We run corporate and training sessions on curling ice, and we build the kit we take to rinks ourselves. I want a curling stone throwing robot that can stand in for a player: get itself across the ice to the hack, push off from it as a person does, slide with the stone and let go. The stone weighs 19 kg, is up to 291 mm across and at least 114 mm high. The hack's two footholds are about 150 mm apart, measured between their inner edges. It should release at 2 m/s or more and turn the stone at up to 20 rpm either way. It also has to see down the sheet from at least 0.8 m above the ice, and it mustn't leave marks in it.

Crouched for a throw, stone included, it has to fit our van bay: 1.8 m long, 1.0 m wide, 0.7 m high. Four of us lift it in, so 90 kg at most. Our chargers are 48 V. Plan for an average draw of 600 W and 1.2 hours on a charge, anywhere from -10 to 35 °C. Guests stand close by, so there must be a stop on the machine and one by radio. Either has to leave it resting safely on the ice with its motors dead within 2 seconds.

We'll build two a year. I'd like parts and shop time under €60,000 each, so please no tooling that two machines can't pay back. We have a small workshop with printers, a lathe, welding and a CNC mill, and the usual outside firms for sheet metal, castings, moulding, gears, rubber, circuit boards, plating and painting.

**Design reasoning**

**What the hack asks for**

I start with the push-off. I aim for 75 kg, but the pieces add up to about 82 kg, so I load everything for 82. With the stone that makes 101 kg. Reaching 2 m/s takes ½ × 101 × 2² = 202 J.

A driven sled could reach that speed, but it can't push off from a hack, so the machine needs legs. Two legs kick from behind and two hold the stone in front. Something must still carry the machine beside them while it slides. With four legs only the front pair could, and the machine would tip back, so I take six. The middle pair kneels on PTFE discs with flat soles, and each front thigh stands on a post with a PTFE pad.

The front legs roll inward through 90° and fold flat. Each carries a driven rubber-tyred wheel on its knee axis and an idler near its foot, so four wheels surround the stone. To let go, the front hips move the knees apart while the idlers push the stone out between the driven wheels. The driven treads run 47 to 67 mm above the ice, about the middle of a 114 mm stone. At 60 rpm a wheel of 59 mm radius turns a stone of 138 mm radius at 60 × 59/138 = 26 rpm. Hip and knee angles take up the difference to a larger stone.

**Long legs behind, short ones elsewhere**

The drives turn at up to 330°/s, or 5.76 rad/s. With its shank upright, a 275 mm leg moves its foot at only 0.275 × 5.76 = 1.6 m/s. The rear shanks are therefore 490 mm long on 500 mm thighs. The other thighs are 300 mm, which keeps the crouched machine small.

In the kick each rear shank swings from 37° ahead of upright to about 47° behind it. That is 1.45 rad. Two knee drives at 80 N m give 2 × 80 × 1.45 = 232 J. While the thighs rise 13°, the hips have to hold against the push with about 47 N m, which costs 2 × 47 × 0.23 = 22 J. While they sink 20°, the hips add 2 × 80 × 0.35 = 56 J. The sum of 266 J is worth 2.3 m/s before ice friction.

The stroke is about 0.67 m, so the stone is accelerated at 3.9 m/s² on average. Allowing half as much again at the end, it needs 19 × 6 = 114 N. The idlers push at an angle, so each carries about 62 N. At 253 mm from the knee that is 16 N m at most.

Standing on three feet, each foot carries 82 × 9.81/3 = 268 N:

- **Rear hip, thigh level and foot under the knee:** 268 × 0.5 = 134 N m. The standard reducer peaks at 130, so the two rear hips get a longer cup set, rated 87 and peaking at 204 N m.
- **Short hip, in the same stance:** 268 × 0.3 = 80 N m, against 56 rated and 130 peak. That is acceptable during a step but not for standing still.
- **Knees:** with the foot kept within 0.2 m of the point below the knee, 54 N m.
- **Middle swing axis:** the foot is 127 mm to the side, giving 34 N m.

**Getting the feet onto the footholds**

On the short legs the hip drive turns the whole knee drive inside a sleeve. This is compact, but the foot ends up 127 mm beside the swing axis. At the rear, with swing axes 123 mm from the centre line, that would put the feet 250 mm out or on the centre line. Neither meets the hack.

So each rear leg hangs in a fork with one drive on each cheek and the thigh between them. The outer drive turns the thigh and the inner one works the knee. The treads then stand 76.5 to 96.5 mm from the centre line, barely inside the footholds. Swinging the legs out 8° before the kick moves the feet about 182 × sin 8° = 25 mm further out.

**Turning a knee from the hip**

A motor at the knee would be simpler, but the leg would have to swing it. I keep it at the hip and use two parallel links inside each hollow thigh. One link would stall at its dead points. A second, a quarter turn on, carries the knee through them.

The cranks are eccentric discs with a 17 mm throw. When one link carries everything it takes 80/0.017 = 4.7 kN in the kick and 130/0.017 = 7.6 kN at peak. The crossed roller bearings in the links hold 9.8 kN static, so the factors are 2.1 and 1.3. A larger throw would ease them but widen the thigh.

**One drive unit, eighteen times**

The cost aim decides this. Eighteen bought actuators would take much of the budget, and several designs would multiply parts. I use one unit, 91 mm across the barrel and 90 mm long, with a 1.4 N m frameless motor and a 100:1 strain wave set. At 5800 rpm it gives 348°/s. A planetary set of that ratio needs several stages and brings backlash. The rear hip version is only 16 mm longer.

A 40 × 65 × 10 crossed roller bearing carries the output. The rear swing drives have it worst: with the thigh level, the foot stands 586 mm from the bearing, so the moment is 157 N m. The equivalent load is 268 + 2 × 157,000/52 = 6.3 kN against 10.6 kN static.

Thirty-six units a year don't repay a casting die, so the housings are turned from 6061 bar. Torque sensors and the drives' main shafts are 42CrMo4. Highly loaded brackets, rockers and links are 7075. Thighs are milled as two open halves and shanks as open boxes, all with ribs, which a three-axis mill reaches from two sides. The top and belly plates are laser-cut 5052 of about 3 mm. Arm shells, feet and posts are nylon powder prints, which need no moulds.

**Seeing down the sheet**

A fixed mast would break the 0.7 m height limit. The camera sits on a folding arm with two 400 mm links, and a parallelogram rod keeps it level. Raised by 55°, the lens axis is 362 + 313 + 197 + 45 = 917 mm above the ice. Allowing 1.5 kg at the elbow, the shoulder needs 1.5 × 9.81 × 0.4 = 5.9 N m. The worm motor gives 10 and holds without power.

**Stopping without brakes**

Eighteen brakes would add length, mass and cost. Instead, either stop signal makes the robot kneel, and a relay cuts all 21 motors 1.5 s later. The computers stay on.

Each drive has its own 30 A fuse and cable. The cables hang in loops at the hips, so that the joints can turn. The 48 V, 20 Ah battery drops out on a belly tray and meets a blind-mate plug, so removing it makes every lead dead.

**Building and servicing it**

Drive units are finished first. The frame then grows from the belly plate: walls, bulkheads, and end plates with their swing drives. Middle hips, power parts, deck and battery follow, then the rest of all six legs. Each drive parts at a screwed seam, so the reducer comes out without disturbing the stator.

**Check against the brief**

- **Walking to the hack:** to be tested; the drives have the torque for a step, but the treads' grip on ice is unproven.
- **Release at 2 m/s:** to be tested; the energy sum gives 2.3, or 2.2 once the sliders' friction has taken 0.05 × 82 × 9.81 × 0.67 = 27 J.
- **Spin at 20 rpm:** 26 by motor rating; grip on a cold stone to be tested.
- **Stone and hack:** met, provided the rear legs swing out first. Their treads then begin 76.5 + 25 = 101.5 mm from the centre line, and the footholds at 75 mm. A 291 mm stone needs the front hips only about 2° wider.
- **Van bay:** met, at 1.62 × 0.85 × 0.60 m in a bay of 1.8 × 1.0 × 0.7 m.
- **90 kg:** met by estimate at about 82 kg, though over my own 75 kg aim; weighing the finished robot has to confirm it. The stone has to be lifted in separately, as together they make 101 kg.
- **View from 0.8 m:** met, 0.917 m with the arm fully raised.
- **48 V and 1.2 hours:** the pack is 48 V nominal, but the buyer must be asked whether the chargers suit lithium-ion and its 5 A charge input; the run takes 720 Wh of the pack's 960 Wh, to be tested in the cold.
- **-10 to 35 °C:** to be tested, for reducer drag in the cold and motor heat in the warm. The pack mustn't be charged below 0 °C.
- **Stop within 2 s:** not met during the slide. At 2.3 m/s, with PTFE's friction on ice near 0.05, the robot glides on for 2.3/(0.05 × 9.81) = 4.7 s, so the controller answers a stop by also pressing down the middle feet, whose rubber treads hang 8 mm above the ice beside the body's centre. Should they carry the whole robot, each middle knee needs 82 × 9.81/2 × 0.275 = 111 N m of its 130 peak. Whether the treads give the 101 × 2.3/1.5 = 155 N needed, about a fifth of the robot's weight, has to be tested. Rubber on smooth ice often gives only 0.1 to 0.15 of the load, so these feet will probably need a grippier tread. Elsewhere, motors dead at 1.5 s by relay setting; the kneel to be tested. If the supply itself fails, the unbraked legs sink against reducer drag, so each driver board shorts its motor's windings when power goes; how gently the legs then sink is to be tested.
- **No marks:** to be tested, braking treads included. Plain round knee discs would ride on their rims, with a flat only 4 mm wide. Each would carry about 82 × 9.81/4 = 201 N on a patch some 6 mm long, or 201/(4 × 6) = 8.4 MPa, enough to dent ice. The flat soles spread this over 30 × 54 mm, or 201/(30 × 54) = 0.12 MPa. When the middle feet brake, they tip the soles about 2° onto their front edges, so that belongs in the test too.
- **€60,000:** not costed; parts and shop time have to be priced before release. The common drive and the absence of moulds serve it.

Two further limits fall to the controller. Rear and short hips exceed their rated torque in wide three-foot stances. When walking, a front shank must lean less than 37° toward its idler, or the idler touches the ice before the tread.

Until the braking feet have passed their test, the model below isn't released.

design.py (build123d, millimetres) builds the pieces and their assembly, and ends with product, the parts list, where each made piece names the folder of its shop programs. Its other words: bodies: what moves as one, the first standing still; joins: how the copies of a body hold; joints: a tree, each at 0 in the pose drawn; loops: pins that close a linkage; couples: gears, screws, belts and cables; cables: drawn only; order: each copy with the way it comes from, and how far; show: about six seconds of the product at work; yearly: how many are made in a year; spec: the ratings, loads, sizes and flows of such a product; drives: what moves each axis; tools: tool points with their payload; balances: it walks, flies, swims or balances; tolerances: datums, sizes and fits that matter, by piece. Part 1 of 4:

FILE: design.py
"""Six-legged curling robot, kneeling at the hack with a stone in its front legs. +x is forward, +y its left."""
from collections import defaultdict, namedtuple
from math import acos, asin, atan2, cos, degrees, hypot, radians, sin, sqrt

from build123d import *


# ---- Skeleton
AXIS_Z = 225  # all six swing axes, above the ice
FRONT_X, MIDDLE_X, REAR_X = 363, -14, -374  # hip axes
CORNER_Y, MIDDLE_Y = 123, 272  # swing axes; left and right units, with their plugs and cables, sweep a radius of 120
SHORT, LONG = 300, 500  # thighs
SHORT_SHANK, LONG_SHANK = 275, 490  # knee to the middle of the foot
FRONT_SPLAY, MIDDLE_FOLD, REAR_RISE = 12, 145, 25
SHOULDER_X, SHOULDER_Z, ARM_LINK = 80, 362, 400
ARM_DROOP, FOREARM_RISE, ARM_LIFT = 3.5, 29.5, 55

# ---- Shop practice
PITCH = {3: 0.5, 4: 0.7, 5: 0.8, 6: 1}
CLEAR = {3: 3.4, 4: 4.5, 5: 5.5, 6: 6.6}
HEAD_ROOM = {3: 6, 4: 8, 5: 8.8}  # counterbores for ISO 4762
SINK = 2.24  # ISO 10642 head, in diameters
DRILL_POINT = 0.3  # 118 degrees, in diameters
LEAD = 0.4  # lead-in chamfers
SLIP = 0.015  # off the radius of a spigot or a bonded seat
SNUG = 0.01  # play on the radius of a thin bearing that retaining compound holds
TIGHT = 0.015  # on the radius of a pressed shaft
TIGHT_IN_NYLON = 0.04  # on the radius of a bored seat
CORNER = 4.2  # milled inside corners

# ---- Drive unit: output face on z = 0, the unit below it
RATIO, RATED, PEAK = 100, 56, 130  # N m; 80 at the rear hips and knees kicks robot and stone to 2.3 m/s
HIP_RATED, HIP_PEAK, HIP_LONGER = 87, 204, 16  # the rear hips have the long cup: each holds 50 N m on six feet, and 70 to 135 on three
NOSE_R, FLANGE_R, NECK_R, SPIGOT_R, BAND_R, BARREL_R, COLLAR_R = 39, 48, 35.5, 43.5, 46.5, 45.5, 47.5
NOSE_Z, FLANGE_Z, NECK_Z, BARREL_Z, SEAM_Z, SEAM_SCREW_Z, SPIGOT_Z, BAND_Z, COLLAR_Z, BACK_Z, END_Z = -1, -7, -14, -25, -26.5, -32, -47, -50, -78, -87, -90
FLANGE_BOLT_R, OUTPUT_BOLT_R, OUTPUT_SPREAD, FLEX_BOLT_R, COVER_BOLT_R, BOARD_BOLT_R = 44, 23, 40, 15, 44.5, 37
FLANGE_DOWEL, OUTPUT_DOWEL, FLEX_DOWEL, DOWEL_IN = 4, 5, 4, 6
PILOT_R, PILOT_H, PILOT_DEPTH = 14, 2, 2.5
ROLLER_IN, ROLLER_MID, ROLLER_OUT, ROLLER_TOP, ROLLER_FOOT = 20, 26, 32.5, -7.5, -17.5  # crossed roller bearing 40 x 65 x 10
HUB_R, SEAL_R, SEAL_Z, SEAL_H = 27.5, 31.5, -6.5, 5  # lip seal 55 x 63 x 5
NUT_R, LIP_R, HUB_NUT_R, HUB_END = 36, 28.5, 25, -21.5  # M72 x 1 and M40 x 1
LOBES, LOBE_R, LOBE_Z, GAUGE_R, GAUGE_BORE = 8, 2, -10, 10.5, 8
SENSOR_R, SENSOR_TIP, SENSOR_TOP, SENSOR_END, AMPLIFIER_Z, AMPLIFIER_R, AMPLIFIER_T = 20, 0.5, -22.5, -33.5, -26, 30.5, 1
FLEX_Z, FLEX_BOSS, FLEX_BORE, FLEX_R, SPLINE_R = -27.5, 3, 10, 31.5, 42.5  # strain wave sets of size 25
WAVE_TOP, WAVE_FOOT, WAVE_BORE, WAVE_FLAT = -37, -44.2, 6, 5
PLATE_T, JOURNAL_R, BALL_SEAT_R, BALL_BOSS_R, BALL_W, FRONT_BALL_Z, REAR_BALL_Z = 2.5, 7.5, 12, 15, 5, -50.5, -62.5  # bearings 6802
STATOR_R, STATOR_BORE, STACK_TOP, STACK_FOOT, WINDING = 42.5, 31.5, -56.5, -69.5, 5.5
ROTOR_BORE, ROTOR_TOP, ROTOR_FOOT, CARRIER_BORE, CARRIER_TOP = 25.5, -54.5, -71.5, 6, -63.5
JOURNAL_FIT_R, CARRIER_FIT_R = JOURNAL_R + 0.003, CARRIER_BORE + 0.02  # k5, and a press fit
ENCODER_BORE, ENCODER_R, ENCODER_FOOT, OUTPUT_RING_R, TUBE_R = 12, 19, -74.5, 10, 2.5
WALL_TOP, WALL_FOOT, THERMAL_T, BOARD_T, BOARD_BORE, BOARD_R, BAY_R = -76, -80, 0.5, 1.6, 8, 41, 41.7
COVER_FLOOR, COUPLING_Z, COUPLING_R, COUPLING_BOLT_R, LEAD_SLOT_W, LEAD_SLOT_Z = -86, -84, 52.5, 49.5, 13, -77.5
SOCKET_X, SOCKET_SIZE, SOCKET_DEPTH, PLUG_END, PLUG_W, PLUG_H = 29, (14, 18), 7, -3, 20, 8.5  # contacts of the XT60 size

# ---- Hips: the hip axis is z, the swing unit lies toward -x
SLEEVE_BORE, SLEEVE_MOUTH, SLEEVE_R, RING_R, RING_BOLT_R, RING_T, SLEEVE_TOP, SLEEVE_RIB = 50, 53, 53.5, 60, 56.5, 4, 47, 21
HIP_OUT_Z, MOUNT_T = -20, 6  # the hip unit's output face; every plate that carries a unit
SLEEVE_FOOT = HIP_OUT_Z + FLANGE_Z + RING_T
KNEE_OUT_Z = HIP_OUT_Z - END_Z
PAD_X, PAD_W, TRUNNION_X, TRUNNION_END, TRUNNION_R, WINDOW_R = 62, 60, 61, 69, 10, 20
GRIP = 5  # metal under the head of each output screw
FORK_X, FORK_T, FORK_H, FORK_GAP, CHEEK_T, CHEEK_R = 73, 10, 92, 19.5, 14, 52
FORK_HALF = FORK_GAP - FLANGE_Z
OUTRIGGER_T, OUTRIGGER_R, OUTRIGGER_SCREWS, OUTRIGGER_DOWELS = 12, 52, (-38, 0, 38), (-24, 24)
FRAME_DOWEL, FRAME_DOWEL_IN = 5, 7

# ---- Thighs: along x, parted on z = 0, the shank on the +z side
THIGH_R, THIGH_WALL, THIGH_SKIN, THIGH_EDGE, NECK_BLEND = 61, 3, 2.5, 3, 15
THIGH_W = {SHORT: 74, LONG: 68}
BASE_T = {SHORT: 27, LONG: 19}
HIP_SCREW_ANGLES, KNEE_SCREW_ANGLES = {SHORT: (-125, -75, 75, 125), LONG: (-80, -48, 48, 80)}, (-105, -35, 35, 105)
SHELL_T, KNEE_BASE_T, RIB_Z, RIM_IN, BOSS_R, WELL_R, THIGH_SEAT, DOWEL_DEPTH = 20, 19, 10, 4, 2.5, 53, 14, 5
KNEE_IN, KNEE_OUT, KNEE_LIP, KNEE_LIP_R, KNEE_BOSS_R = 30, 39, 1.5, 36.5, 44  # bearing 60 x 78 x 10
PIN_R, PIN_L, BUSH_R, BUSH_FLANGE_R, BUSH_L, BUSH_BOSS_R = 6, 32, 7, 10, 8, 18  # flanged bushes 12 x 14 x 9
KNEE_WASHER_R, WASHER_T, WASHER_GAP = 15, 1.5, 0.5
THROW, ROCKER_R, EYE_BORE, EYE_R, EYE_W = 17, 25, 33, 37, 8  # a link carries 3.3 kN at rated torque, 4.7 in the kick and 7.6 at peak; bearings 50 x 66 x 8
LINK_Z, LINK_W, ROCKER_H, TOP_COLLAR, TOP_ROCKER_H = 0.5, 20, 19.8, 0.7, 9
ROCKER_DOWEL, ROCKER_DOWEL_IN, ROCKER_SCREWS = (3.5, 12.5), 12, [(12, 3), (10.5, 19.5)]
ROCKER_PHASE = 60  # from the shank to its first eccentric

# ---- Shanks and what they carry, in the thigh's z
SHANK_Z, SHANK_TOP, LID_T, SHANK_HUB_R, SHANK_WALL = 22.5, 47.5, 1.52, 54, 3
SHANK_HALF = {SHORT_SHANK: (19, 25), LONG_SHANK: (19, 28)}
LID_TOP = SHANK_TOP + LID_T
HUB_FLOOR, DISC_BOLT_R, TONGUE_TOP, TONGUE_HALF, TONGUE_END = 29, 36, 35, 15, 18
FOOT_R, FOOT_CORE_R, FOOT_BACK, FOOT_Z, FOOT_TOP, FOOT_SEAT, TREAD_W = 43, 35, 30, 22, 52, 45, 20
FOOT_SCREWS = [(-17, 0), (6, 0)]
DISC_T, SOLE_H, SOLE_L, SOLE_T, SOLE_IN = 14, 77, 60, 17, 24  # the knee discs' flat soles lie SOLE_H below the knee axis
SPIN_H, SPIN_BOLT_R, WHEEL_R, WHEEL_RIM_R, WHEEL_WEB, WHEEL_H = 34, 10, 59, 53, 5, 28
IDLER_AT, IDLER_R, IDLER_W, IDLER_GAP, IDLER_FORK = (-30, 62), 30, 20, 1.2, 34  # from the middle of the foot
POST_AT, POST_R, PAD_T, PAD_BOLT_R = (-66, 60), 30, 12, 19
POST_SCREWS = [(-31, -28), (-44, 0), (-31, 28)]
THIGH_Z = KNEE_OUT_Z + SHELL_T
POST_END = AXIS_Z - THIGH_Z - PAD_T
STONE_R, STONE_H = 138, 114

# ---- Body
BODY_L, BODY_W, ROOM_H, SKIN_T, DECK_T, DECK_W, COVER_T = 600, 300, 102, 3.04, 0.91, 212, 1.52
END_T, BULKHEAD_X, BULKHEAD_T, WALL_T = 10, 171, 8, 10
FLOOR_Z, CEILING_Z = AXIS_Z - ROOM_H / 2, AXIS_Z + ROOM_H / 2
DECK_Z = CEILING_Z + SKIN_T + DECK_T
BULKHEAD_ROW, END_ROW, END_DOWELS, WALL_SCREWS, COVER_SCREW_ANGLE = (-44, 44), (-85, -67, -49, 49, 67, 85), (-34, 34), (-155, -92, -68, 38, 62, 155), 50
METER_AT, METER_SIZE, BUTTON_AT = (128, -16), (56, 28), (108, 24)
LIDAR_X, LIDAR_R, LIDAR_RIBS, PLINTH_H, LIDAR_STEPS, HOOD_H, HOOD_R, HOOD_BOLT_R = 230, 52, 40, 6, (14, 62, 92), 46, 43, 36
BOX_AT, BOX_SIZE = (-138, -77), (220, 58, 45)
RADIO_AT, RADIO_SIZE = (0, -87), (44, 36, 40)
COMPUTER_AT, COMPUTER_SIZE = (80, -88), (100, 36, 54)
STOP_AT, REST_X = (-130, 84), -285
BATTERY_AT, BATTERY_SIZE = (22, 0), (150, 220, 92)
HATCH_AT, HATCH_SIZE, TRAY_SIZE, CLINCH_HOLE = (20, 0), (170, 226), (180, 266), 5.4
POD_AT, POD_SIZE, POD_WALL = (165, 0), (90, 124, 68), 4
CHARGE_AT, POD_PORT = (-6, -44), (150, -10)  # in the pod's left wall, and the hole above it
BATTERY_PLUG_AT, BATTERY_PLUG_SIZE, FUSE_AT = (80, 82), (30, 44, 33), (128, 92)
POWER_AT, POWER_SIZE, STANDOFF_H = (-118, 0), (100, 150), 10
LEG_PLUG_PITCH, LEG_PLUG_Y, SUPPLY_PLUG_AT, SIDE_PLUG_AT, BUS_PLUG_X = 10.5, 48, (38, 7.5), (-28, 12), -45
MOTOR_CONVERTER_AT, MOTOR_CONVERTER_SIZE = (208, 0), (50, 80, 26)
RELAY_AT, RELAY_SIZE = (-212, 0), (46, 90, 26)
CONTACTOR_AT, CONTACTOR_SIZE = (136, -56), (50, 44, 44)
CONVERTER_AT, CONVERTER_SIZE = (136, 70), (58, 110, 30)
CLAMP_AT, CLAMP_SIZE = (-262, 0), (40, 80, 24)

# ---- Camera arm: drawn in its own plane, the shoulder or the elbow at the origin
ARM_HALF, FOREARM_HALF, ARM_PLATE_T, ARM_WALL, FOREARM_WALL = 38, 18, 1.9, 2, 3
ARM_R, ARM_BEND, FOREARM_W, HEEL_R, WRIST_R, HEEL_END = 40, (-142, 36), 46, 34, 26, 160
ROD_THROW, ROD_ANGLE, ROD_W, ROD_T, ROD_PIN, ROD_PIN_L, ANCHOR_HALF = 25, 64, 16, 7.94, 6, 35, 20  # they bear a hand's 100 N on the camera
AXLE_R, ELBOW_BALL_R, ELBOW_BALL_W = 5, 13, 8  # bearings 6000
CHEEK_IN, CHEEK_OUT, SHOULDER_R, ARM_SHAFT_R, ARM_FLAT, ARM_BOLT_R, GEAR_BOLT_R = 44, 56, 50, 6, 5, 14, 30
WRIST_BOSS_R, WRIST_CAP_T, ELBOW_WASHER_R = 10.6, 3, 12.5
CAMERA_AT, CAMERA_L, CAMERA_W = (4, 45), 46, 29  # from the wrist


def polar(radius, angle, about=(0, 0)):
    return (about[0] + radius * cos(radians(angle)), about[1] + radius * sin(radians(angle)))


def circle_of(radius, count, start=0, about=(0, 0)):
    return [polar(radius, start + 360 * k / count, about) for k in range(count)]


def corners_of(size, inset, about=(0, 0)):
    return [(about[0] + i * (size[0] / 2 - inset), about[1] + j * (size[1] / 2 - inset)) for i in (-1, 1) for j in (-1, 1)]


def diagonal_of(size, inset, about=(0, 0)):
    return corners_of(size, inset, about)[::3]


MIDDLE_DROP = degrees(asin((AXIS_Z - SOLE_H) / SHORT))  # the knee discs stand on the ice
REAR_FOLD = 180 + REAR_RISE - degrees(asin((AXIS_Z + LONG * sin(radians(REAR_RISE)) - FOOT_R) / LONG_SHANK))  # so do the rear feet
FRONT_KNEE = polar(SHORT, FRONT_SPLAY, (FRONT_X, CORNER_Y))
STONE_X = FRONT_KNEE[0] - sqrt((STONE_R + WHEEL_R) ** 2 - FRONT_KNEE[1] ** 2)  # it touches the spin wheels
IDLER_REACH = hypot(SHORT_SHANK + IDLER_AT[0], IDLER_AT[1])
IDLER_TO_STONE = degrees(acos((IDLER_REACH ** 2 + (STONE_R + WHEEL_R) ** 2 - (STONE_R + IDLER_R) ** 2) / (2 * IDLER_REACH * (STONE_R + WHEEL_R))))
FRONT_FOLD = 180 + FRONT_SPLAY + IDLER_TO_STONE + degrees(asin(IDLER_AT[1] / IDLER_REACH) - atan2(FRONT_KNEE[1], FRONT_KNEE[0] - STONE_X))  # and the idlers
ELBOW = polar(ARM_LINK, 180 + ARM_DROOP)
ROD_AT = polar(ROD_THROW, ROD_ANGLE)
SHOULDER_H = SHOULDER_Z - DECK_Z

# ---- Holes: each set starts on a face, whose normal points out of the material
Holes = namedtuple("Holes", "kind d face points depth blind head sink pointed", defaults=(False, None, None, False))


def above(z):
    return Plane((0, 0, z), (1, 0, 0), (0, 0, 1))


def below(z):
    """Looks down: its y runs against the piece's."""
    return Plane((0, 0, z), (1, 0, 0), (0, 0, -1))


def beside(angle, distance, z=0, about=(0, 0)):
    """Looks outward at that angle; its y is the piece's z."""
    return Plane((*polar(distance, angle, about), z), (*polar(1, angle + 90), 0), (*polar(1, angle), 0))


def tapped(size, face, points, depth, blind=False):
    return Holes("tap", size, face, points, depth, blind)


def drilled(d, face, points, depth, blind=False):
    return Holes("drill", d, face, points, depth, blind)


def reamed(d, face, points, depth, blind=False):
    return Holes("ream", d, face, points, depth, blind)


def bottom_reamed(d, face, points, depth):
    """Reamed down to the point of a twist drill."""
    return Holes("ream", d, face, points, depth, pointed=True)


def counterbored(size, face, points, depth, head_depth):
    return Holes("drill", CLEAR[size], face, points, depth, head=(HEAD_ROOM[size], head_depth))


def countersunk(size, face, points, depth):
    return Holes("drill", CLEAR[size], face, points, depth, sink=SINK * size)


def core_of(holes):
    """Diameter and depth of the drill that goes ahead of a tap or a reamer."""
    if holes.kind == "tap":
        return holes.d - PITCH[holes.d], holes.depth + 2 * PITCH[holes.d] * holes.blind
    return (round(holes.d - 0.2, 1), holes.depth + holes.blind) if holes.kind == "ream" else (holes.d, holes.depth)


UP, DOWN = (Align.CENTER, Align.CENTER, Align.MIN), (Align.CENTER, Align.CENTER, Align.MAX)
CENTRE = [(0, 0)]


def drill(*sets):
    """Cuts these holes in the part that is being built."""
    for holes in sets:
        with Locations(*[holes.face.location * Pos(*p) for p in holes.points]):
            Cylinder(holes.d / 2, holes.depth, align=DOWN, mode=Mode.SUBTRACT)
            if holes.blind and holes.kind != "drill":
                Cylinder(core_of(holes)[0] / 2, core_of(holes)[1], align=DOWN, mode=Mode.SUBTRACT)
            if holes.pointed:
                with Locations((0, 0, -holes.depth)):
                    Cone(0, core_of(holes)[0] / 2, DRILL_POINT * core_of(holes)[0], align=DOWN, mode=Mode.SUBTRACT)
            if holes.head:
                Cylinder(holes.head[0] / 2, holes.head[1], align=DOWN, mode=Mode.SUBTRACT)
            if holes.sink:
                Cone(holes.d / 4, holes.sink / 2, holes.sink / 2 - holes.d / 4, align=DOWN, mode=Mode.SUBTRACT)


def seats(holes):
    """Where the screws of these holes bear."""
    return [holes.face.location * Pos(*p, -holes.head[1] if holes.head else 0) for p in holes.points]


# ---- Sketches
def chamfered(outline):
    """Corners (r, z); a third number chamfers that corner."""
    points = []
    for k, (r, z, *size) in enumerate(outline):
        for other in (outline[k - 1], outline[(k + 1) % len(outline)]) if size else ():
            share = size[0] / hypot(other[0] - r, other[1] - z)
            points.append((r + (other[0] - r) * share, z + (other[1] - z) * share))
        if not size:
            points.append((r, z))
    return points


def half_section(outline):
    with BuildSketch(Plane.XZ) as section:
        with BuildLine():
            Polyline(*chamfered(outline), close=True)
        make_face()
    return section.sketch


def ring_outline(bore, radius, z0, z1, edge=None):
    return [(r, z, edge) if edge else (r, z) for r, z in ((bore, z1), (radius, z1), (radius, z0), (bore, z0))]


def disc(radius, z, at=(0, 0), bore=0):
    with BuildSketch(above(z)) as face:
        with Locations(at):
            Circle(radius)
            if bore:
                Circle(bore, mode=Mode.SUBTRACT)
    return face.sketch


def panel(x0, x1, y0, y1, z, corner=0):
    with BuildSketch(above(z)) as face:
        with Locations(((x0 + x1) / 2, (y0 + y1) / 2)):
            Rectangle(abs(x1 - x0), abs(y1 - y0))
        if corner:
            fillet(face.vertices(), corner)
    return face.sketch


def flatted(radius, flat, z):
    with BuildSketch(above(z)) as face:
        Circle(radius)
        with Locations((flat + radius, 0)):
            Rectangle(2 * radius, 2 * radius, mode=Mode.SUBTRACT)
    return face.sketch


def strap(circles, z=0):
    """Circles (centre, radius), each joined to the next by its two tangents."""
    with BuildSketch(above(z)) as face:
        for centre, radius in circles:
            with Locations(centre):
                Circle(radius)
        for (a, ra), (b, rb) in zip(circles, circles[1:]):
            way, spread = degrees(atan2(b[1] - a[1], b[0] - a[0])), degrees(acos((ra - rb) / hypot(b[0] - a[0], b[1] - a[1])))
            Polygon(polar(ra, way - spread, a), polar(rb, way - spread, b), polar(rb, way + spread, b), polar(ra, way + spread, a), align=None)
    return face.sketch


def kinks(sketch):
    """The vertices at which an outline has a corner."""
    ends = defaultdict(list)
    for edge in sketch.edges():
        for t in (0, 1):
            ends[round((edge @ t).X, 2), round((edge @ t).Y, 2)].append(edge % t)
    return [v for v in sketch.vertices() if len(ways := ends[round(v.X, 2), round(v.Y, 2)]) == 2 and ways[0].cross(ways[1]).length > 0.01]


def lattice(x0, x1, half0, half1, bays, z, rib=3):
    """The pockets between crossed ribs, in a strip that widens from half0 to half1."""
    def at(k, side):
        return (x0 + (x1 - x0) * k / bays, side * (half0 + (half1 - half0) * k / bays + rib / 2))

    cells = [[at(0, -1), at(0.5, 0), at(0, 1)], [at(bays, 1), at(bays - 0.5, 0), at(bays, -1)]]
    cells += [[at(k, -1), at(k + 0.5, 0), at(k, 1), at(k - 0.5, 0)] for k in range(1, bays)]
    cells += [[at(k, side), at(k + 1, side), at(k + 0.5, 0)][::-side] for k in range(bays) for side in (-1, 1)]
    with BuildSketch(above(z)) as pockets:
        for cell in cells:
            add(Face(Wire.make_polygon(cell).offset_2d(-rib / 2)))
        fillet(pockets.vertices(), CORNER)
    return pockets.sketch


def spoked_well(bore, radius, z, at=(0, 0)):
    """Four pockets round a boss."""
    with BuildSketch(above(z)) as pockets:
        with Locations(at):
            Circle(radius)
            Circle(bore, mode=Mode.SUBTRACT)
            Rectangle(3 * radius, 4, mode=Mode.SUBTRACT)
            Rectangle(4, 3 * radius, mode=Mode.SUBTRACT)
        fillet(pockets.vertices(), CORNER)
    return pockets.sketch


# ================================================================ Drive unit
# The gear half and the motor half part at the seam, so that the reducer comes out without disturbing the stator or its leads.
Cup = namedtuple("Cup", "longer top foot screw bolts")
SHORT_CUP = Cup(0, -37.5, -44.5, 3, circle_of(39.5, 12))  # circular spline of a CSD-25 set
LONG_CUP = Cup(HIP_LONGER, -51.5, -61.5, 4, circle_of(37.5, 16, 11.25))  # of a CSG-25 set
FLANGE_BOLTS, OUTPUT_BOLTS = circle_of(FLANGE_BOLT_R, 6, 30), [polar(OUTPUT_BOLT_R, way + k * OUTPUT_SPREAD) for way in (0, 180) for k in (-1, 0, 1)]
FLANGE_PIN, OUTPUT_PIN, FLEX_PINS = (-FLANGE_BOLT_R, 0), (0, OUTPUT_BOLT_R), circle_of(FLEX_BOLT_R, 2, 90)
FLEX_BOLTS, COVER_BOLTS, BOARD_BOLTS, COUPLING_BOLTS = circle_of(FLEX_BOLT_R, 8, 22.5), circle_of(COVER_BOLT_R, 4, 45), circle_of(BOARD_BOLT_R, 3, 30), circle_of(COUPLING_BOLT_R, 12, 15)
SEAM_ANGLES = [22.5 + 45 * k for k in range(8)]
SEAM_SCREWS = [countersunk(4, beside(a, BAND_R, SEAM_SCREW_Z), CENTRE, BAND_R - SPIGOT_R + 0.2) for a in SEAM_ANGLES]


def flipped(points):
    """The same places, as a face that looks down counts them."""
    return [(x, -y) for x, y in points]


def dowel_holes(d, face, points, depth, blind=False):
    """A slip fit for dowels that stand in the mating piece."""
    return reamed(d + 2 * SLIP, face, points, depth, blind)


def housing_outline(cup):
    barrel, seam, end = (z - cup.longer for z in (BARREL_Z, SEAM_Z, SPIGOT_Z))
    return [(NUT_R, NOSE_Z, 0.7), (NOSE_R - SLIP, NOSE_Z, LEAD), (NOSE_R - SLIP, FLANGE_Z), (FLANGE_R, FLANGE_Z, LEAD), (FLANGE_R, NECK_Z, LEAD), (NECK_R, NECK_Z, 3),
            (NECK_R, barrel), (BAND_R, barrel, 0.7), (BAND_R, seam), (SPIGOT_R - SLIP, seam), (SPIGOT_R - SLIP, end, 0.3), (SPLINE_R, end, 0.3),
            (SPLINE_R, cup.top), (FLEX_R + 0.8, cup.top), (FLEX_R + 0.8, ROLLER_FOOT - 3.5), (LIP_R, ROLLER_FOOT - 3.5), (LIP_R, ROLLER_FOOT), (ROLLER_OUT, ROLLER_FOOT),
            (ROLLER_OUT, ROLLER_TOP - 0.5, LEAD), (NUT_R + 0.2, ROLLER_TOP - 0.5), (NUT_R + 0.2, ROLLER_TOP + 1.5), (NUT_R, ROLLER_TOP + 1.5)]


def housing_holes(cup):
    """The flange's threads and dowel, the circular spline's threads, and those round the seam."""
    spline = tapped(cup.screw, below(cup.top), cup.bolts, *((BARREL_Z - cup.longer - cup.top, False) if cup.longer else (8, True)))
    return [tapped(4, above(FLANGE_Z), FLANGE_BOLTS, FLANGE_Z - NECK_Z), reamed(FLANGE_DOWEL, above(FLANGE_Z), [FLANGE_PIN], FLANGE_Z - NECK_Z), spline,
            *[tapped(4, beside(a, SPIGOT_R, SEAM_SCREW_Z - cup.longer), CENTRE, SPIGOT_R - FLEX_R - 0.5) for a in SEAM_ANGLES]]


def make_drive_housing(cup=SHORT_CUP):
    with BuildPart() as housing:
        revolve(half_section(housing_outline(cup)), Axis.Z)
        drill(*housing_holes(cup))
    return housing.part


def make_rear_hip_housing():
    return make_drive_housing(LONG_CUP)


# The driver board lies on the back of the motor's wall with its parts toward the cover; these places are as seen from there.
BRIDGE_R, PHASE_ANGLES, SUPPLY_PADS = 34, (60, 120, 180), [(SOCKET_X + 2, side * 3.6) for side in (1, -1)]
PHASE_PADS = [polar(BRIDGE_R, a) for a in PHASE_ANGLES]
BOARD_Z = WALL_FOOT - THERMAL_T
PARTS_Z = BOARD_Z - BOARD_T


def lead_holes(face, depth):
    """For the three phase leads, and under the socket's pins."""
    return [drilled(5, face, PHASE_PADS, depth), drilled(13, face, [(SOCKET_X + 1, 0)], depth)]


MOTOR_CAN = [(ENCODER_R, WALL_FOOT), (ENCODER_R, WALL_TOP, LEAD), (STATOR_R - 1, WALL_TOP), (STATOR_R - 1, STACK_FOOT), (STATOR_R + SLIP, STACK_FOOT), (STATOR_R + SLIP, SPIGOT_Z - 0.5, LEAD),
             (SPIGOT_R, SPIGOT_Z - 0.5), (SPIGOT_R, SEAM_Z, LEAD), (BAND_R, SEAM_Z, 0.2), (BAND_R, BAND_Z + 1), (BARREL_R, BAND_Z)]
MOTOR_HOUSING = [*MOTOR_CAN, (BARREL_R, COLLAR_Z), (COLLAR_R, COLLAR_Z, LEAD), (COLLAR_R, BACK_Z, LEAD), (BAY_R, BACK_Z, 0.3), (BAY_R, WALL_FOOT)]
KNEE_HOUSING = [*MOTOR_CAN, (BARREL_R, WALL_FOOT), (COUPLING_R, WALL_FOOT, LEAD), (COUPLING_R, COUPLING_Z, LEAD), (BARREL_R - SLIP, COUPLING_Z), (BARREL_R - SLIP, COVER_FLOOR + 0.2, LEAD),
                (BAY_R, COVER_FLOOR + 0.2, 0.3), (BAY_R, WALL_FOOT)]
WALL_HOLES = [tapped(3, below(WALL_FOOT), BOARD_BOLTS, WALL_TOP - WALL_FOOT), *lead_holes(below(WALL_FOOT), WALL_TOP - WALL_FOOT)]
COVER_THREADS = tapped(3, below(BACK_Z), COVER_BOLTS, 6, blind=True)
KNEE_UNIT_SCREWS = drilled(CLEAR[3], above(WALL_FOOT), COUPLING_BOLTS, WALL_FOOT - COUPLING_Z)


def make_motor_housing():
    with BuildPart() as housing:
        revolve(half_section(MOTOR_HOUSING), Axis.Z)
        drill(*WALL_HOLES, COVER_THREADS, *SEAM_SCREWS)
    return housing.part


def lead_slot():
    return panel(BOARD_R - 2, COUPLING_R + 5, -LEAD_SLOT_W / 2, LEAD_SLOT_W / 2, LEAD_SLOT_Z, 2)


def make_knee_drive_housing():
    """The motor half of a unit that turns inside the hip sleeve: its flange is screwed to the coupling cover, and its lead leaves at the side."""
    with BuildPart() as housing:
        revolve(half_section(KNEE_HOUSING), Axis.Z)
        extrude(lead_slot(), END_Z - LEAD_SLOT_Z, mode=Mode.SUBTRACT)
        drill(*WALL_HOLES, KNEE_UNIT_SCREWS, *SEAM_SCREWS)
    return housing.part


def lobes(z, oversize=0):
    """The round-flanked spline between torque sensor and output hub."""
    with BuildSketch(above(z)) as outline:
        Circle(GAUGE_R + oversize)
        with PolarLocations(GAUGE_R, LOBES, 180 / LOBES):
            Circle(LOBE_R + oversize)
        fillet(kinks(outline), LOBE_R - oversize)
    return outline.sketch


OUTPUT_HUB = [(GAUGE_R - 0.5, PILOT_H), (PILOT_R - SLIP, PILOT_H, LEAD), (PILOT_R - SLIP, 0), (HUB_R, 0, 0.8), (HUB_R, ROLLER_TOP + 0.5), (ROLLER_MID, ROLLER_TOP), (ROLLER_IN, ROLLER_TOP),
              (ROLLER_IN, ROLLER_FOOT + 1.5), (ROLLER_IN - 0.8, ROLLER_FOOT + 1.5), (ROLLER_IN - 0.8, ROLLER_FOOT - 0.5), (ROLLER_IN, ROLLER_FOOT - 0.5), (ROLLER_IN, HUB_END, 0.7),
              (GAUGE_R + 3.5, HUB_END, LEAD), (GAUGE_R + 3.5, LOBE_Z), (GAUGE_R - 0.5, LOBE_Z)]
OUTPUT_HUB_HOLES = [tapped(5, above(0), OUTPUT_BOLTS, -ROLLER_TOP), reamed(OUTPUT_DOWEL, above(0), [OUTPUT_PIN], -ROLLER_TOP)]


def make_output_hub():
    with BuildPart() as hub:
        revolve(half_section(OUTPUT_HUB), Axis.Z)
        extrude(lobes(LOBE_Z), PILOT_H - LOBE_Z, mode=Mode.SUBTRACT)
        drill(*OUTPUT_HUB_HOLES)
    return hub.part


HUB_NUT = ring_outline(ROLLER_IN, HUB_NUT_R, HUB_END, ROLLER_FOOT, 0.3)
HUB_NUT_HOLES = [drilled(2.5, below(HUB_END), circle_of((ROLLER_IN + HUB_NUT_R) / 2, 2), ROLLER_FOOT - HUB_END)]  # for a pin spanner


def make_hub_nut():
    with BuildPart() as nut:
        revolve(half_section(HUB_NUT), Axis.Z)
        drill(*HUB_NUT_HOLES)
    return nut.part


BEARING_NUT = [(SEAL_R, NOSE_Z, LEAD), (NUT_R, NOSE_Z, 0.6), (NUT_R, ROLLER_TOP, 0.6), (LIP_R, ROLLER_TOP), (LIP_R, SEAL_Z), (SEAL_R, SEAL_Z)]
BEARING_NUT_HOLES = [drilled(2, above(NOSE_Z), circle_of(SEAL_R + 2, 2), 3, blind=True)]  # for a pin spanner


def make_bearing_nut():
    with BuildPart() as nut:
        revolve(half_section(BEARING_NUT), Axis.Z)
        drill(*BEARING_NUT_HOLES)
    return nut.part


SENSOR_HEAD_R = GAUGE_R + 3
TORQUE_SENSOR = [(GAUGE_BORE, SENSOR_TIP, LEAD), (SENSOR_HEAD_R, SENSOR_TIP, 1.6), (SENSOR_HEAD_R, LOBE_Z - 1.5), (GAUGE_R, LOBE_Z - 1.5, 1), (GAUGE_R, SENSOR_TOP, 1), (SENSOR_R, SENSOR_TOP, LEAD),
                 (SENSOR_R, AMPLIFIER_Z), (SENSOR_R + 2, AMPLIFIER_Z), (SENSOR_R + 2, FLEX_Z + 0.5), (SENSOR_R, FLEX_Z + 0.5), (SENSOR_R, FLEX_Z), (FLEX_BORE - SLIP, FLEX_Z),
                 (FLEX_BORE - SLIP, SENSOR_END, LEAD), (TUBE_R, SENSOR_END), (TUBE_R, FLEX_Z), (GAUGE_BORE, FLEX_Z)]
SENSOR_LEAD_Z = SENSOR_TOP - 1.85
TORQUE_SENSOR_HOLES = [tapped(5, below(FLEX_Z), FLEX_BOLTS, SENSOR_TOP - FLEX_Z), reamed(FLEX_DOWEL, below(FLEX_Z), FLEX_PINS, SENSOR_TOP - FLEX_Z),
                       drilled(2, beside(0, SENSOR_R, SENSOR_LEAD_Z), CENTRE, SENSOR_R - GAUGE_BORE + 0.5)]


def make_torque_sensor():
    """Its spline is pressed into the output hub. Strain gauges read the twist of the thin neck; their foils are not drawn."""
    with BuildPart() as sensor:
        revolve(half_section(TORQUE_SENSOR), Axis.Z)
        with BuildSketch(above(LOBE_Z)):
            Circle(SENSOR_R)
            add(lobes(0, TIGHT), mode=Mode.SUBTRACT)
        extrude(amount=SENSOR_TIP - LOBE_Z, mode=Mode.SUBTRACT)
        drill(*TORQUE_SENSOR_HOLES)
    return sensor.part


def make_core_plug():
    with BuildPart() as plug:
        extrude(disc(GAUGE_BORE + 3 * TIGHT, 0), -4)
        chamfer(plug.edges().group_by(Axis.Z)[0], 0.6)
        extrude(disc(GAUGE_BORE - 1, 0), -3, mode=Mode.SUBTRACT)
    return plug.part


def plate_outline(cup):
    lip, foot = FRONT_BALL_Z + BALL_W - cup.longer, cup.foot - PLATE_T
    raised = [(BALL_BOSS_R, lip + 1), (BALL_BOSS_R, cup.foot)] * (lip + 1 > cup.foot)
    return [(BALL_SEAT_R - 1.3, lip + 1), *raised, (SPLINE_R - SLIP, cup.foot, LEAD), (SPLINE_R - SLIP, foot), (BALL_BOSS_R, foot, 2), (BALL_BOSS_R, REAR_BALL_Z - cup.longer, LEAD),
            (BALL_SEAT_R + SNUG, REAR_BALL_Z - cup.longer, LEAD), (BALL_SEAT_R + SNUG, lip), (BALL_SEAT_R - 1.3, lip)]


def plate_holes(cup):
    return drilled(CLEAR[cup.screw], below(cup.foot - PLATE_T), cup.bolts, PLATE_T)


def make_bearing_plate(cup=SHORT_CUP):
    """Holds both bearings of the main shaft."""
    with BuildPart() as plate:
        revolve(half_section(plate_outline(cup)), Axis.Z)
        drill(plate_holes(cup))
    return plate.part


def make_rear_hip_bearing_plate():
    return make_bearing_plate(LONG_CUP)


SHAFT_TOP, SHAFT_BORE, CLIP_R, CLIP_GROOVE = WAVE_TOP + 2.8, 3.5, 5.75, 1.1  # DIN 471 groove for a 12 shaft
MAIN_SHAFT = [(SHAFT_BORE, SHAFT_TOP), (WAVE_BORE, SHAFT_TOP, LEAD), (WAVE_BORE, WAVE_TOP + CLIP_GROOVE), (CLIP_R, WAVE_TOP + CLIP_GROOVE), (CLIP_R, WAVE_TOP), (WAVE_BORE, WAVE_TOP),
              (WAVE_BORE, WAVE_FOOT), (JOURNAL_FIT_R, WAVE_FOOT, LEAD), (JOURNAL_FIT_R, FRONT_BALL_Z), (JOURNAL_R + 1, FRONT_BALL_Z), (JOURNAL_R + 1, REAR_BALL_Z + BALL_W),
              (JOURNAL_FIT_R, REAR_BALL_Z + BALL_W), (JOURNAL_FIT_R, CARRIER_TOP, LEAD), (CARRIER_FIT_R, CARRIER_TOP), (CARRIER_FIT_R, ROTOR_FOOT + 0.5, LEAD), (SHAFT_BORE, ROTOR_FOOT + 0.5)]


def make_main_shaft():
    """Hollow, for the lead tube; a flat drives the wave generator."""
    with BuildPart() as shaft:
        revolve(half_section(MAIN_SHAFT), Axis.Z)
        extrude(panel(WAVE_FLAT, JOURNAL_R, -WAVE_BORE, WAVE_BORE, WAVE_FOOT), SHAFT_TOP - WAVE_FOOT, mode=Mode.SUBTRACT)
    return shaft.part


ROTOR_CARRIER = [(CARRIER_BORE, CARRIER_TOP, LEAD), (ROTOR_BORE - 2.5, CARRIER_TOP), (ROTOR_BORE - 2.5, ROTOR_TOP + 1.5, LEAD), (ROTOR_BORE + 1.5, ROTOR_TOP + 1.5, LEAD), (ROTOR_BORE + 1.5, ROTOR_TOP),
                 (ROTOR_BORE - SLIP, ROTOR_TOP), (ROTOR_BORE - SLIP, ROTOR_FOOT, LEAD), (ENCODER_BORE - SLIP, ROTOR_FOOT), (ENCODER_BORE - SLIP, ENCODER_FOOT + 0.5, LEAD),
                 (OUTPUT_RING_R + 0.7, ENCODER_FOOT + 0.5), (OUTPUT_RING_R + 0.7, ROTOR_FOOT + 0.5), (CARRIER_BORE, ROTOR_FOOT + 0.5)]


def make_rotor_carrier():
    with BuildPart() as carrier:
        revolve(half_section(ROTOR_CARRIER), Axis.Z)
    return carrier.part


def make_lead_tube(cup):
    """Turns with the output: it shields the torque sensor's lead from the main shaft, and carries the output's encoder ring."""
    return make_ring(TUBE_R - 0.5, TUBE_R - SLIP, WALL_FOOT - cup.longer, FLEX_Z, 0.2)


def make_encoder_reader():
    """Reads the rotor's ring and the output's ring."""
    with BuildPart() as reader:
        extrude(disc(ENCODER_R + 2, WALL_TOP, bore=TUBE_R + 1), 1)
        extrude(disc(ENCODER_R - SLIP, WALL_TOP, bore=TUBE_R + 1), -3)
        chamfer(reader.edges().group_by(Axis.Z)[0], LEAD)
    return reader.part


END_COVER = [(0, END_Z + 2), (BAY_R - 2, END_Z + 2), (BAY_R - 2, COVER_FLOOR), (BAY_R - SLIP, COVER_FLOOR, 0.3), (BAY_R - SLIP, BACK_Z), (COLLAR_R, BACK_Z), (COLLAR_R, END_Z, LEAD), (0, END_Z)]
COUPLING_COVER = [(0, COVER_FLOOR), (BARREL_R, COVER_FLOOR), (BARREL_R, COUPLING_Z, LEAD), (COUPLING_R, COUPLING_Z, LEAD), (COUPLING_R, END_Z, LEAD),
                  (PILOT_R, END_Z, LEAD), (PILOT_R, END_Z + PILOT_H + 0.2), (0, END_Z + PILOT_H + 0.2)]
COVER_SCREWS = drilled(CLEAR[3], below(END_Z), COVER_BOLTS, BACK_Z - END_Z)
COUPLING_SCREWS = countersunk(5, above(COVER_FLOOR), OUTPUT_BOLTS, COVER_FLOOR - END_Z)
COUPLING_COVER_HOLES = [COUPLING_SCREWS, dowel_holes(OUTPUT_DOWEL, above(COVER_FLOOR), [OUTPUT_PIN], COVER_FLOOR - END_Z), tapped(3, above(COUPLING_Z), COUPLING_BOLTS, COUPLING_Z - END_Z)]


def socket_outline(z, larger=0):
    """Two of its corners are rounder, so that the plug goes in one way only."""
    length, width = (size / 2 + larger for size in SOCKET_SIZE)
    with BuildSketch(above(z)) as outline:
        add(panel(SOCKET_X - length, SOCKET_X + length, -width, width, 0))
        fillet(outline.vertices().group_by(Axis.X)[0], 5 + larger)
        fillet(outline.vertices().group_by(Axis.X)[-1], 2.5 + larger)
    return outline.sketch


def make_end_cover():
    with BuildPart() as cover:
        revolve(half_section(END_COVER), Axis.Z)
        extrude(socket_outline(END_Z, 0.3), COVER_FLOOR - END_Z, mode=Mode.SUBTRACT)
        drill(COVER_SCREWS)
    return cover.part


def make_coupling_cover():
    """Screwed to the hip unit's output; the finished knee unit is set on it."""
    with BuildPart() as cover:
        revolve(half_section(COUPLING_COVER), Axis.Z)
        drill(*COUPLING_COVER_HOLES)
    return cover.part


BOARD_SCREWS = drilled(3.2, above(BOARD_T), BOARD_BOLTS, BOARD_T)
WIRE_HOLES = drilled(3, above(BOARD_T), SUPPLY_PADS + PHASE_PADS, BOARD_T)


def make_driver_board():
    with BuildPart() as board:
        extrude(disc(BOARD_R, 0, bore=BOARD_BORE), BOARD_T)
        drill(BOARD_SCREWS, WIRE_HOLES)
    return board.part


def make_thermal_pad():
    """Insulates the whole back of the driver board and leads its heat into the housing."""
    face = above(THERMAL_T)
    with BuildPart() as pad:
        extrude(disc(BOARD_R, 0, bore=ENCODER_R - 2), THERMAL_T)
        drill(drilled(3.2, face, BOARD_SCREWS.points, THERMAL_T), *lead_holes(face, THERMAL_T))
    return pad.part


AMPLIFIER_BORE = SENSOR_R + 0.2


def make_amplifier_board():
    with BuildPart() as board:
        extrude(disc(AMPLIFIER_R, 0, bore=AMPLIFIER_BORE), AMPLIFIER_T)
    return board.part


def make_ring(bore, radius, z0, z1, edge=None):
    """Magnets, sleeves and other plain bought rings."""
    with BuildPart() as ring:
        revolve(half_section(ring_outline(bore, radius, z0, z1, edge)), Axis.Z)
    return ring.part


def make_bearing_ring(seat, split_at, width, track):
    """The row of balls or rollers is drawn as a ridge on the inner ring."""
    row = [(split_at, width / 2 + track), (split_at + track, width / 2), (split_at, width / 2 - track)] if track else []
    with BuildPart() as ring:
        revolve(half_section([(seat, 0, 0.3), (seat, width, 0.3), (split_at, width, 0.3), *row, (split_at, 0, 0.3)]), Axis.Z)
    return ring.part


def make_motor_stator():
    with BuildPart() as stator:
        extrude(disc(STATOR_R, STACK_FOOT, bore=STATOR_BORE), STACK_TOP - STACK_FOOT)
        for z in (STACK_TOP, STACK_FOOT - WINDING):
            revolve(half_section(ring_outline(STATOR_BORE + 1.3, STATOR_R - 2.2, z, z + WINDING, 1.6)), Axis.Z)
    return stator.part


def make_circular_spline(cup=SHORT_CUP):
    with BuildPart() as spline:
        extrude(disc(SPLINE_R, cup.foot, bore=FLEX_R + 0.3), cup.top - cup.foot)  # fine teeth drawn smooth
        drill(drilled(CLEAR[cup.screw], above(cup.top), cup.bolts, cup.top - cup.foot))
    return spline.part


FLEX_SCREWS = drilled(CLEAR[5], below(FLEX_Z - FLEX_BOSS), FLEX_BOLTS, FLEX_BOSS)


def make_flexspline(cup=SHORT_CUP):
    mouth = cup.foot + 0.7
    with BuildPart() as flexspline:
        revolve(half_section([(FLEX_BORE, FLEX_Z), (FLEX_R, FLEX_Z, 1.5), (FLEX_R, mouth), (FLEX_R - 0.8, mouth), (FLEX_R - 0.8, FLEX_Z - 0.8, 1),
                              (SENSOR_R, FLEX_Z - 0.8), (SENSOR_R, FLEX_Z - FLEX_BOSS), (FLEX_BORE, FLEX_Z - FLEX_BOSS)]), Axis.Z)
        drill(FLEX_SCREWS, dowel_holes(FLEX_DOWEL + 0.04, above(FLEX_Z), FLEX_PINS, FLEX_BOSS))  # room for the scatter of the dowels' distance
    return flexspline.part


def make_wave_generator(cup=SHORT_CUP):
    with BuildPart() as plug:
        extrude(disc(FLEX_R - 1, WAVE_FOOT + 0.6, bore=10), cup.top + cup.longer - WAVE_FOOT - 0.6)
        extrude(disc(10, WAVE_FOOT), WAVE_TOP - WAVE_FOOT)
        extrude(flatted(WAVE_BORE, WAVE_FLAT, WAVE_FOOT), WAVE_TOP - WAVE_FOOT, mode=Mode.SUBTRACT)
    return plug.part


def make_circlip():
    with BuildPart() as clip:
        extrude(disc(CLIP_R + 2.1, WAVE_TOP, bore=CLIP_R), 1)
        extrude(panel(0, 10, -1, 1, WAVE_TOP), 1, mode=Mode.SUBTRACT)
    return clip.part


def make_lip_seal():
    with BuildPart() as seal:
        revolve(half_section([(SEAL_R, SEAL_Z), (SEAL_R, SEAL_Z + SEAL_H), (HUB_R + 1, SEAL_Z + SEAL_H), (HUB_R, SEAL_Z + 2), (HUB_R, SEAL_Z + 1.2),
                              (SEAL_R - 2, SEAL_Z + 3.5), (SEAL_R - 1.5, SEAL_Z + 3.5), (SEAL_R - 1.5, SEAL_Z)]), Axis.Z)
    return seal.part


def make_drive_socket():
    """Stands on the driver board and looks through the end cover; its pins are not drawn."""
    with BuildPart() as socket:
        extrude(socket_outline(END_Z), PARTS_Z - END_Z)
        extrude(socket_outline(END_Z, -1), SOCKET_DEPTH, mode=Mode.SUBTRACT)
    return socket.part


def make_drive_plug():
    """Flat elbow plug; its cable leaves across the middle of the end cover."""
    with BuildPart() as plug:
        extrude(panel(PLUG_END, SOCKET_X + PLUG_W / 2, -PLUG_W / 2, PLUG_W / 2, END_Z, 5), -PLUG_H)
        chamfer(plug.edges().group_by(Axis.Z)[0], 1)
        extrude(socket_outline(END_Z, -1), SOCKET_DEPTH)
    return plug.part


# ================================================================ Hips
SLEEVE_SCREWS = Holes("drill", CLEAR[5], beside(0, TRUNNION_X), OUTPUT_BOLTS, TRUNNION_X + PAD_X, head=(9.5, TRUNNION_X + PAD_X - GRIP))  # reached through the far wall
SLEEVE_DOWEL = dowel_holes(OUTPUT_DOWEL, beside(180, PAD_X), [OUTPUT_PIN], DOWEL_DEPTH, blind=True)
RING_BOLTS = circle_of(RING_BOLT_R, 8)
SLEEVE_THREADS = tapped(4, below(SLEEVE_FOOT), RING_BOLTS, 9.5, blind=True)
WINDOW_Z, SLEEVE_SLOT_Z, SLEEVE_SLOT, MOUTH_Z = 19, 39.5, (30, 8), SLEEVE_FOOT + SLEEVE_RIB - 4


def sleeve_outline(radius):
    with BuildSketch(above(SLEEVE_FOOT)) as outline:
        Circle(radius)
        add(panel(-PAD_X, 0, -PAD_W / 2, PAD_W / 2, 0))
        add(panel(0, TRUNNION_X, -PAD_W / 2, PAD_W / 2, 0))
        fillet([v for v in outline.vertices() if abs(hypot(v.X, v.Y) - radius) < 0.01], 10)
    return outline.sketch


def sleeve_slot():
    with BuildSketch(beside(0, 0, SLEEVE_SLOT_Z)) as slot:
        SlotOverall(*SLEEVE_SLOT)
    return slot.sketch


def make_hip_sleeve():
    with BuildPart() as sleeve:
        extrude(sleeve_outline(SLEEVE_R), SLEEVE_TOP - SLEEVE_FOOT)
        extrude(sleeve_outline(RING_R), SLEEVE_RIB)
        extrude(disc(2 * SLEEVE_R, PAD_W / 2 + 1, bore=SLEEVE_R), SLEEVE_TOP, mode=Mode.SUBTRACT)
        extrude(beside(0, TRUNNION_X) * disc(TRUNNION_R + TIGHT / 3, 0), TRUNNION_END - TRUNNION_X)
        chamfer(sleeve.edges().group_by(Axis.X)[-1], LEAD)
        Hole(SLEEVE_BORE)
        extrude(disc(SLEEVE_MOUTH, SLEEVE_FOOT), MOUTH_Z - SLEEVE_FOOT, mode=Mode.SUBTRACT)  # centres the ring, and clears the knee unit's flange
        extrude(beside(90, 0, WINDOW_Z) * disc(WINDOW_R, 0), RING_R, both=True, mode=Mode.SUBTRACT)
        extrude(sleeve_slot(), RING_R, both=True, mode=Mode.SUBTRACT)
        extrude(beside(180, PAD_X) * disc(PILOT_R, 0), -PILOT_DEPTH, mode=Mode.SUBTRACT)
        drill(SLEEVE_SCREWS, SLEEVE_DOWEL, SLEEVE_THREADS)
    return sleeve.part


RING_SPIGOT_R = SLEEVE_MOUTH - 0.06
SLEEVE_RING = [(NOSE_R, MOUNT_T, LEAD), (RING_SPIGOT_R, MOUNT_T, LEAD), (RING_SPIGOT_R, RING_T), (RING_R, RING_T, LEAD), (RING_R, 0, LEAD), (NOSE_R, 0, LEAD)]
MOUNT_SCREWS = countersunk(4, above(MOUNT_T), FLANGE_BOLTS, MOUNT_T)  # through any plate that carries a unit, its flange on z = 0
MOUNT_DOWEL = dowel_holes(FLANGE_DOWEL, above(MOUNT_T), [FLANGE_PIN], MOUNT_T)
RING_SCREWS = drilled(CLEAR[4], below(0), RING_BOLTS, RING_T)


def make_sleeve_ring():
    with BuildPart() as ring:
        revolve(half_section(SLEEVE_RING), Axis.Z)
        drill(MOUNT_SCREWS, MOUNT_DOWEL, RING_SCREWS)
    return ring.part


CHEEK_BOLTS = (-40, -28, 28, 40)
FORK_SCREWS = counterbored(5, above(FORK_T), OUTPUT_BOLTS, FORK_T, FORK_T - GRIP)
FORK_DOWEL = dowel_holes(OUTPUT_DOWEL, above(FORK_T), [OUTPUT_PIN], FORK_T)
FORK_THREADS = [tapped(5, beside(a, FORK_HALF, FORK_T / 2), [(u, 0) for u in CHEEK_BOLTS], 10, blind=True) for a in (90, 270)]


def make_fork_back():
    with BuildPart() as back:
        extrude(panel(-FORK_H / 2, FORK_H / 2, -FORK_HALF, FORK_HALF, 0, 1), FORK_T)
        extrude(disc(PILOT_R, 0), PILOT_DEPTH, mode=Mode.SUBTRACT)
        drill(FORK_SCREWS, FORK_DOWEL, *FORK_THREADS)
    return back.part


def lug_outline(radius, reach, half, z):
    """Round at the origin, with a straight root at x = -reach."""
    touch = degrees(atan2(half, -reach) - acos(radius / hypot(reach, half)))
    with BuildSketch(above(z)) as outline:
        Circle(radius)
        Polygon(polar(radius, touch), (-reach, half), (-reach, -half), polar(radius, -touch), align=None)
    return outline.sketch


def unit_seat(depth, at=(0, 0)):
    """Bore for a unit's nose and recess for its flange, in the part that is being built."""
    extrude(disc(NOSE_R, 0, at), MOUNT_T, mode=Mode.SUBTRACT)
    extrude(disc(FLANGE_R + 0.3, 0, at), -depth, mode=Mode.SUBTRACT)


CHEEK_SCREWS = drilled(CLEAR[5], below(MOUNT_T - CHEEK_T), [(FORK_T / 2 - FORK_X, y) for y in CHEEK_BOLTS], CHEEK_T - MOUNT_T)

def make_fork_cheek():
    with BuildPart() as cheek:
        extrude(lug_outline(CHEEK_R, FORK_X, FORK_H / 2, MOUNT_T), -CHEEK_T)
        extrude(panel(-FORK_X, FORK_T - FORK_X, -CHEEK_R, CHEEK_R, 0), MOUNT_T, mode=Mode.SUBTRACT)  # this shoulder takes the drive's torque
        unit_seat(CHEEK_T)
        drill(MOUNT_SCREWS, MOUNT_DOWEL, CHEEK_SCREWS)
    return cheek.part


OUTRIGGER_REACH = MIDDLE_Y - BODY_W / 2
OUTRIGGER_THREADS = tapped(5, beside(180, OUTRIGGER_REACH), [(u, 0) for u in OUTRIGGER_SCREWS], 14, blind=True)
OUTRIGGER_PINS = bottom_reamed(FRAME_DOWEL, OUTRIGGER_THREADS.face, [(u, 0) for u in OUTRIGGER_DOWELS], FRAME_DOWEL_IN)
OUTRIGGER_X = (MIDDLE_X - PAD_X + FLANGE_Z, MIDDLE_X + TRUNNION_X + 1 + OUTRIGGER_T / 2)
TRUNNION_SEAT_R, TRUNNION_SEAT_W = 16, 7  # bearing 6804


def make_drive_outrigger():
    with BuildPart() as outrigger:
        extrude(lug_outline(OUTRIGGER_R, OUTRIGGER_REACH, ROOM_H / 2, MOUNT_T), -OUTRIGGER_T)
        unit_seat(OUTRIGGER_T)
        extrude(panel(22 - OUTRIGGER_REACH, -OUTRIGGER_R - 2, -42, 42, 2, 8), -OUTRIGGER_T, mode=Mode.SUBTRACT)
        drill(MOUNT_SCREWS, MOUNT_DOWEL, OUTRIGGER_THREADS, OUTRIGGER_PINS)
    return outrigger.part


def make_bearing_outrigger():
    with BuildPart() as outrigger:
        extrude(lug_outline(OUTRIGGER_R, OUTRIGGER_REACH, ROOM_H / 2, MOUNT_T), -OUTRIGGER_T)
        extrude(disc(TRUNNION_SEAT_R - TIGHT / 2, -MOUNT_T), TRUNNION_SEAT_W, mode=Mode.SUBTRACT)
        extrude(disc(TRUNNION_SEAT_R - 2, -MOUNT_T), TRUNNION_SEAT_W + 1, mode=Mode.SUBTRACT)
        extrude(spoked_well(22, OUTRIGGER_R - 6, 2), -OUTRIGGER_T, mode=Mode.SUBTRACT)
        extrude(panel(22 - OUTRIGGER_REACH, -OUTRIGGER_R - 2, -42, 42, 2, 8), -OUTRIGGER_T, mode=Mode.SUBTRACT)
        extrude(disc(34, MOUNT_T, bore=22), -1, mode=Mode.SUBTRACT)
        drill(OUTRIGGER_THREADS, OUTRIGGER_PINS)
    return outrigger.part


# ================================================================ Thighs
def rim_screws(length):
    y = THIGH_W[length] / 2 - RIM_IN
    rows = (172, 232) if length == SHORT else (76, 163, 250, 337, 424)
    return [(x, side * y) for x in rows for side in (-1, 1)] + [polar(THIGH_R - RIM_IN, a, (length, 0)) for a in KNEE_SCREW_ANGLES]


def hip_screws(length):
    return [polar(THIGH_R - RIM_IN, a) for a in HIP_SCREW_ANGLES[length]]


def rim_dowels(length):
    y = THIGH_W[length] / 2 - RIM_IN
    return [(100, -y), (length - 100, y)]


def dog_bone(length, radius, width, blend, z=0):
    with BuildSketch(above(z)) as outline:
        with Locations((0, 0), (length, 0)):
            Circle(radius)
        with Locations((length / 2, 0)):
            Rectangle(length, width)
        fillet(kinks(outline), blend)
    return outline.sketch


def thigh_room(length):
    with BuildSketch() as room:
        add(dog_bone(length, THIGH_R - THIGH_WALL, THIGH_W[length] - 2 * THIGH_WALL, NECK_BLEND + THIGH_WALL))
        with Locations(*rim_screws(length), *hip_screws(length), *rim_dowels(length)):
            Circle(BOSS_R, mode=Mode.SUBTRACT)
        fillet(kinks(room), CORNER)
    return room.sketch


def thigh_ribs(length, z):
    half = THIGH_W[length] / 2 - 2 * RIM_IN
    return lattice(WELL_R + 4, length - THIGH_R - 4, half, half, 3 if length == SHORT else 6, z)


def thigh_base_holes(length):
    """Rim screws along the bar and round the knee, the screws and the dowel of the unit, the rim's dowels, threads at the hip."""
    t, rim, at_knee = BASE_T[length], rim_screws(length), len(KNEE_SCREW_ANGLES)
    if length == SHORT:
        unit = [holes._replace(face=above(MOUNT_T - t)) for holes in (MOUNT_SCREWS, MOUNT_DOWEL)]
    else:
        unit = [counterbored(5, above(-RIB_Z), OUTPUT_BOLTS, t - RIB_Z, t - RIB_Z - GRIP), dowel_holes(OUTPUT_DOWEL, above(-RIB_Z), [OUTPUT_PIN], t - RIB_Z)]
    return [counterbored(3, below(-t), rim[:-at_knee], t, t - THIGH_SEAT), counterbored(3, below(-KNEE_BASE_T), rim[-at_knee:], KNEE_BASE_T, KNEE_BASE_T - THIGH_SEAT),
            *unit, reamed(3, above(0), rim_dowels(length), DOWEL_IN, blind=True), tapped(3, above(0), hip_screws(length), 7.5, blind=True)]


def make_thigh_base(length):
    """The half that the hip drives; it holds the knee's bush and, on a long thigh, the hip's."""
    t, knee = BASE_T[length], (length, 0)
    with BuildPart() as base:
        extrude(dog_bone(length, THIGH_R, THIGH_W[length], NECK_BLEND), -t)
        fillet(base.edges().group_by(Axis.Z)[0], THIGH_EDGE)
        extrude(thigh_room(length), -RIB_Z, mode=Mode.SUBTRACT)
        extrude(thigh_ribs(length, 0), THIGH_SKIN - t, mode=Mode.SUBTRACT)
        extrude(spoked_well(BUSH_BOSS_R, WELL_R, 0, knee), THIGH_SKIN - KNEE_BASE_T, mode=Mode.SUBTRACT)
        extrude(disc(BUSH_R, 0, knee), -t, mode=Mode.SUBTRACT)
        if length == SHORT:
            extrude(disc(THIGH_R + 1, -KNEE_BASE_T, knee), -t, mode=Mode.SUBTRACT)
            extrude(disc(WELL_R, 0), MOUNT_T - t, mode=Mode.SUBTRACT)
            extrude(disc(NOSE_R, 0), -t, mode=Mode.SUBTRACT)
        else:
            extrude(spoked_well(HUB_R + 4, WELL_R, 0), 4 - t, mode=Mode.SUBTRACT)
            extrude(disc(PILOT_R, -t, bore=BUSH_R + 2), PILOT_DEPTH, mode=Mode.SUBTRACT)
            extrude(disc(PILOT_R, -t), t - RIB_Z - BUSH_L, mode=Mode.SUBTRACT)
            extrude(disc(BUSH_R, 0), -t, mode=Mode.SUBTRACT)
        drill(*thigh_base_holes(length))
    return base.part


def make_short_thigh_base():
    return make_thigh_base(SHORT)


def make_long_thigh_base():
    return make_thigh_base(LONG)


HIP_END_SCREWS = {length: counterbored(3, above(SHELL_T), hip_screws(length), SHELL_T, SHELL_T - THIGH_SEAT) for length in (SHORT, LONG)}
POST_THREADS = tapped(5, above(SHELL_T), POST_SCREWS, SHELL_T - RIB_Z)


def dowel_slot(length):
    """The second dowel only clocks the shell."""
    first, second = rim_dowels(length)
    with BuildSketch() as slot:
        with Locations(second):
            SlotCenterToCenter(1, 3 + 2 * SLIP, degrees(atan2(second[1] - first[1], second[0] - first[0])))
    return slot.sketch


def thigh_shell_holes(length, post=False):
    holes = [tapped(3, below(0), rim_screws(length), 7.5, blind=True), dowel_holes(3, below(0), flipped(rim_dowels(length)[:1]), DOWEL_DEPTH, blind=True)]
    return holes + [HIP_END_SCREWS[length]] + [POST_THREADS] * post
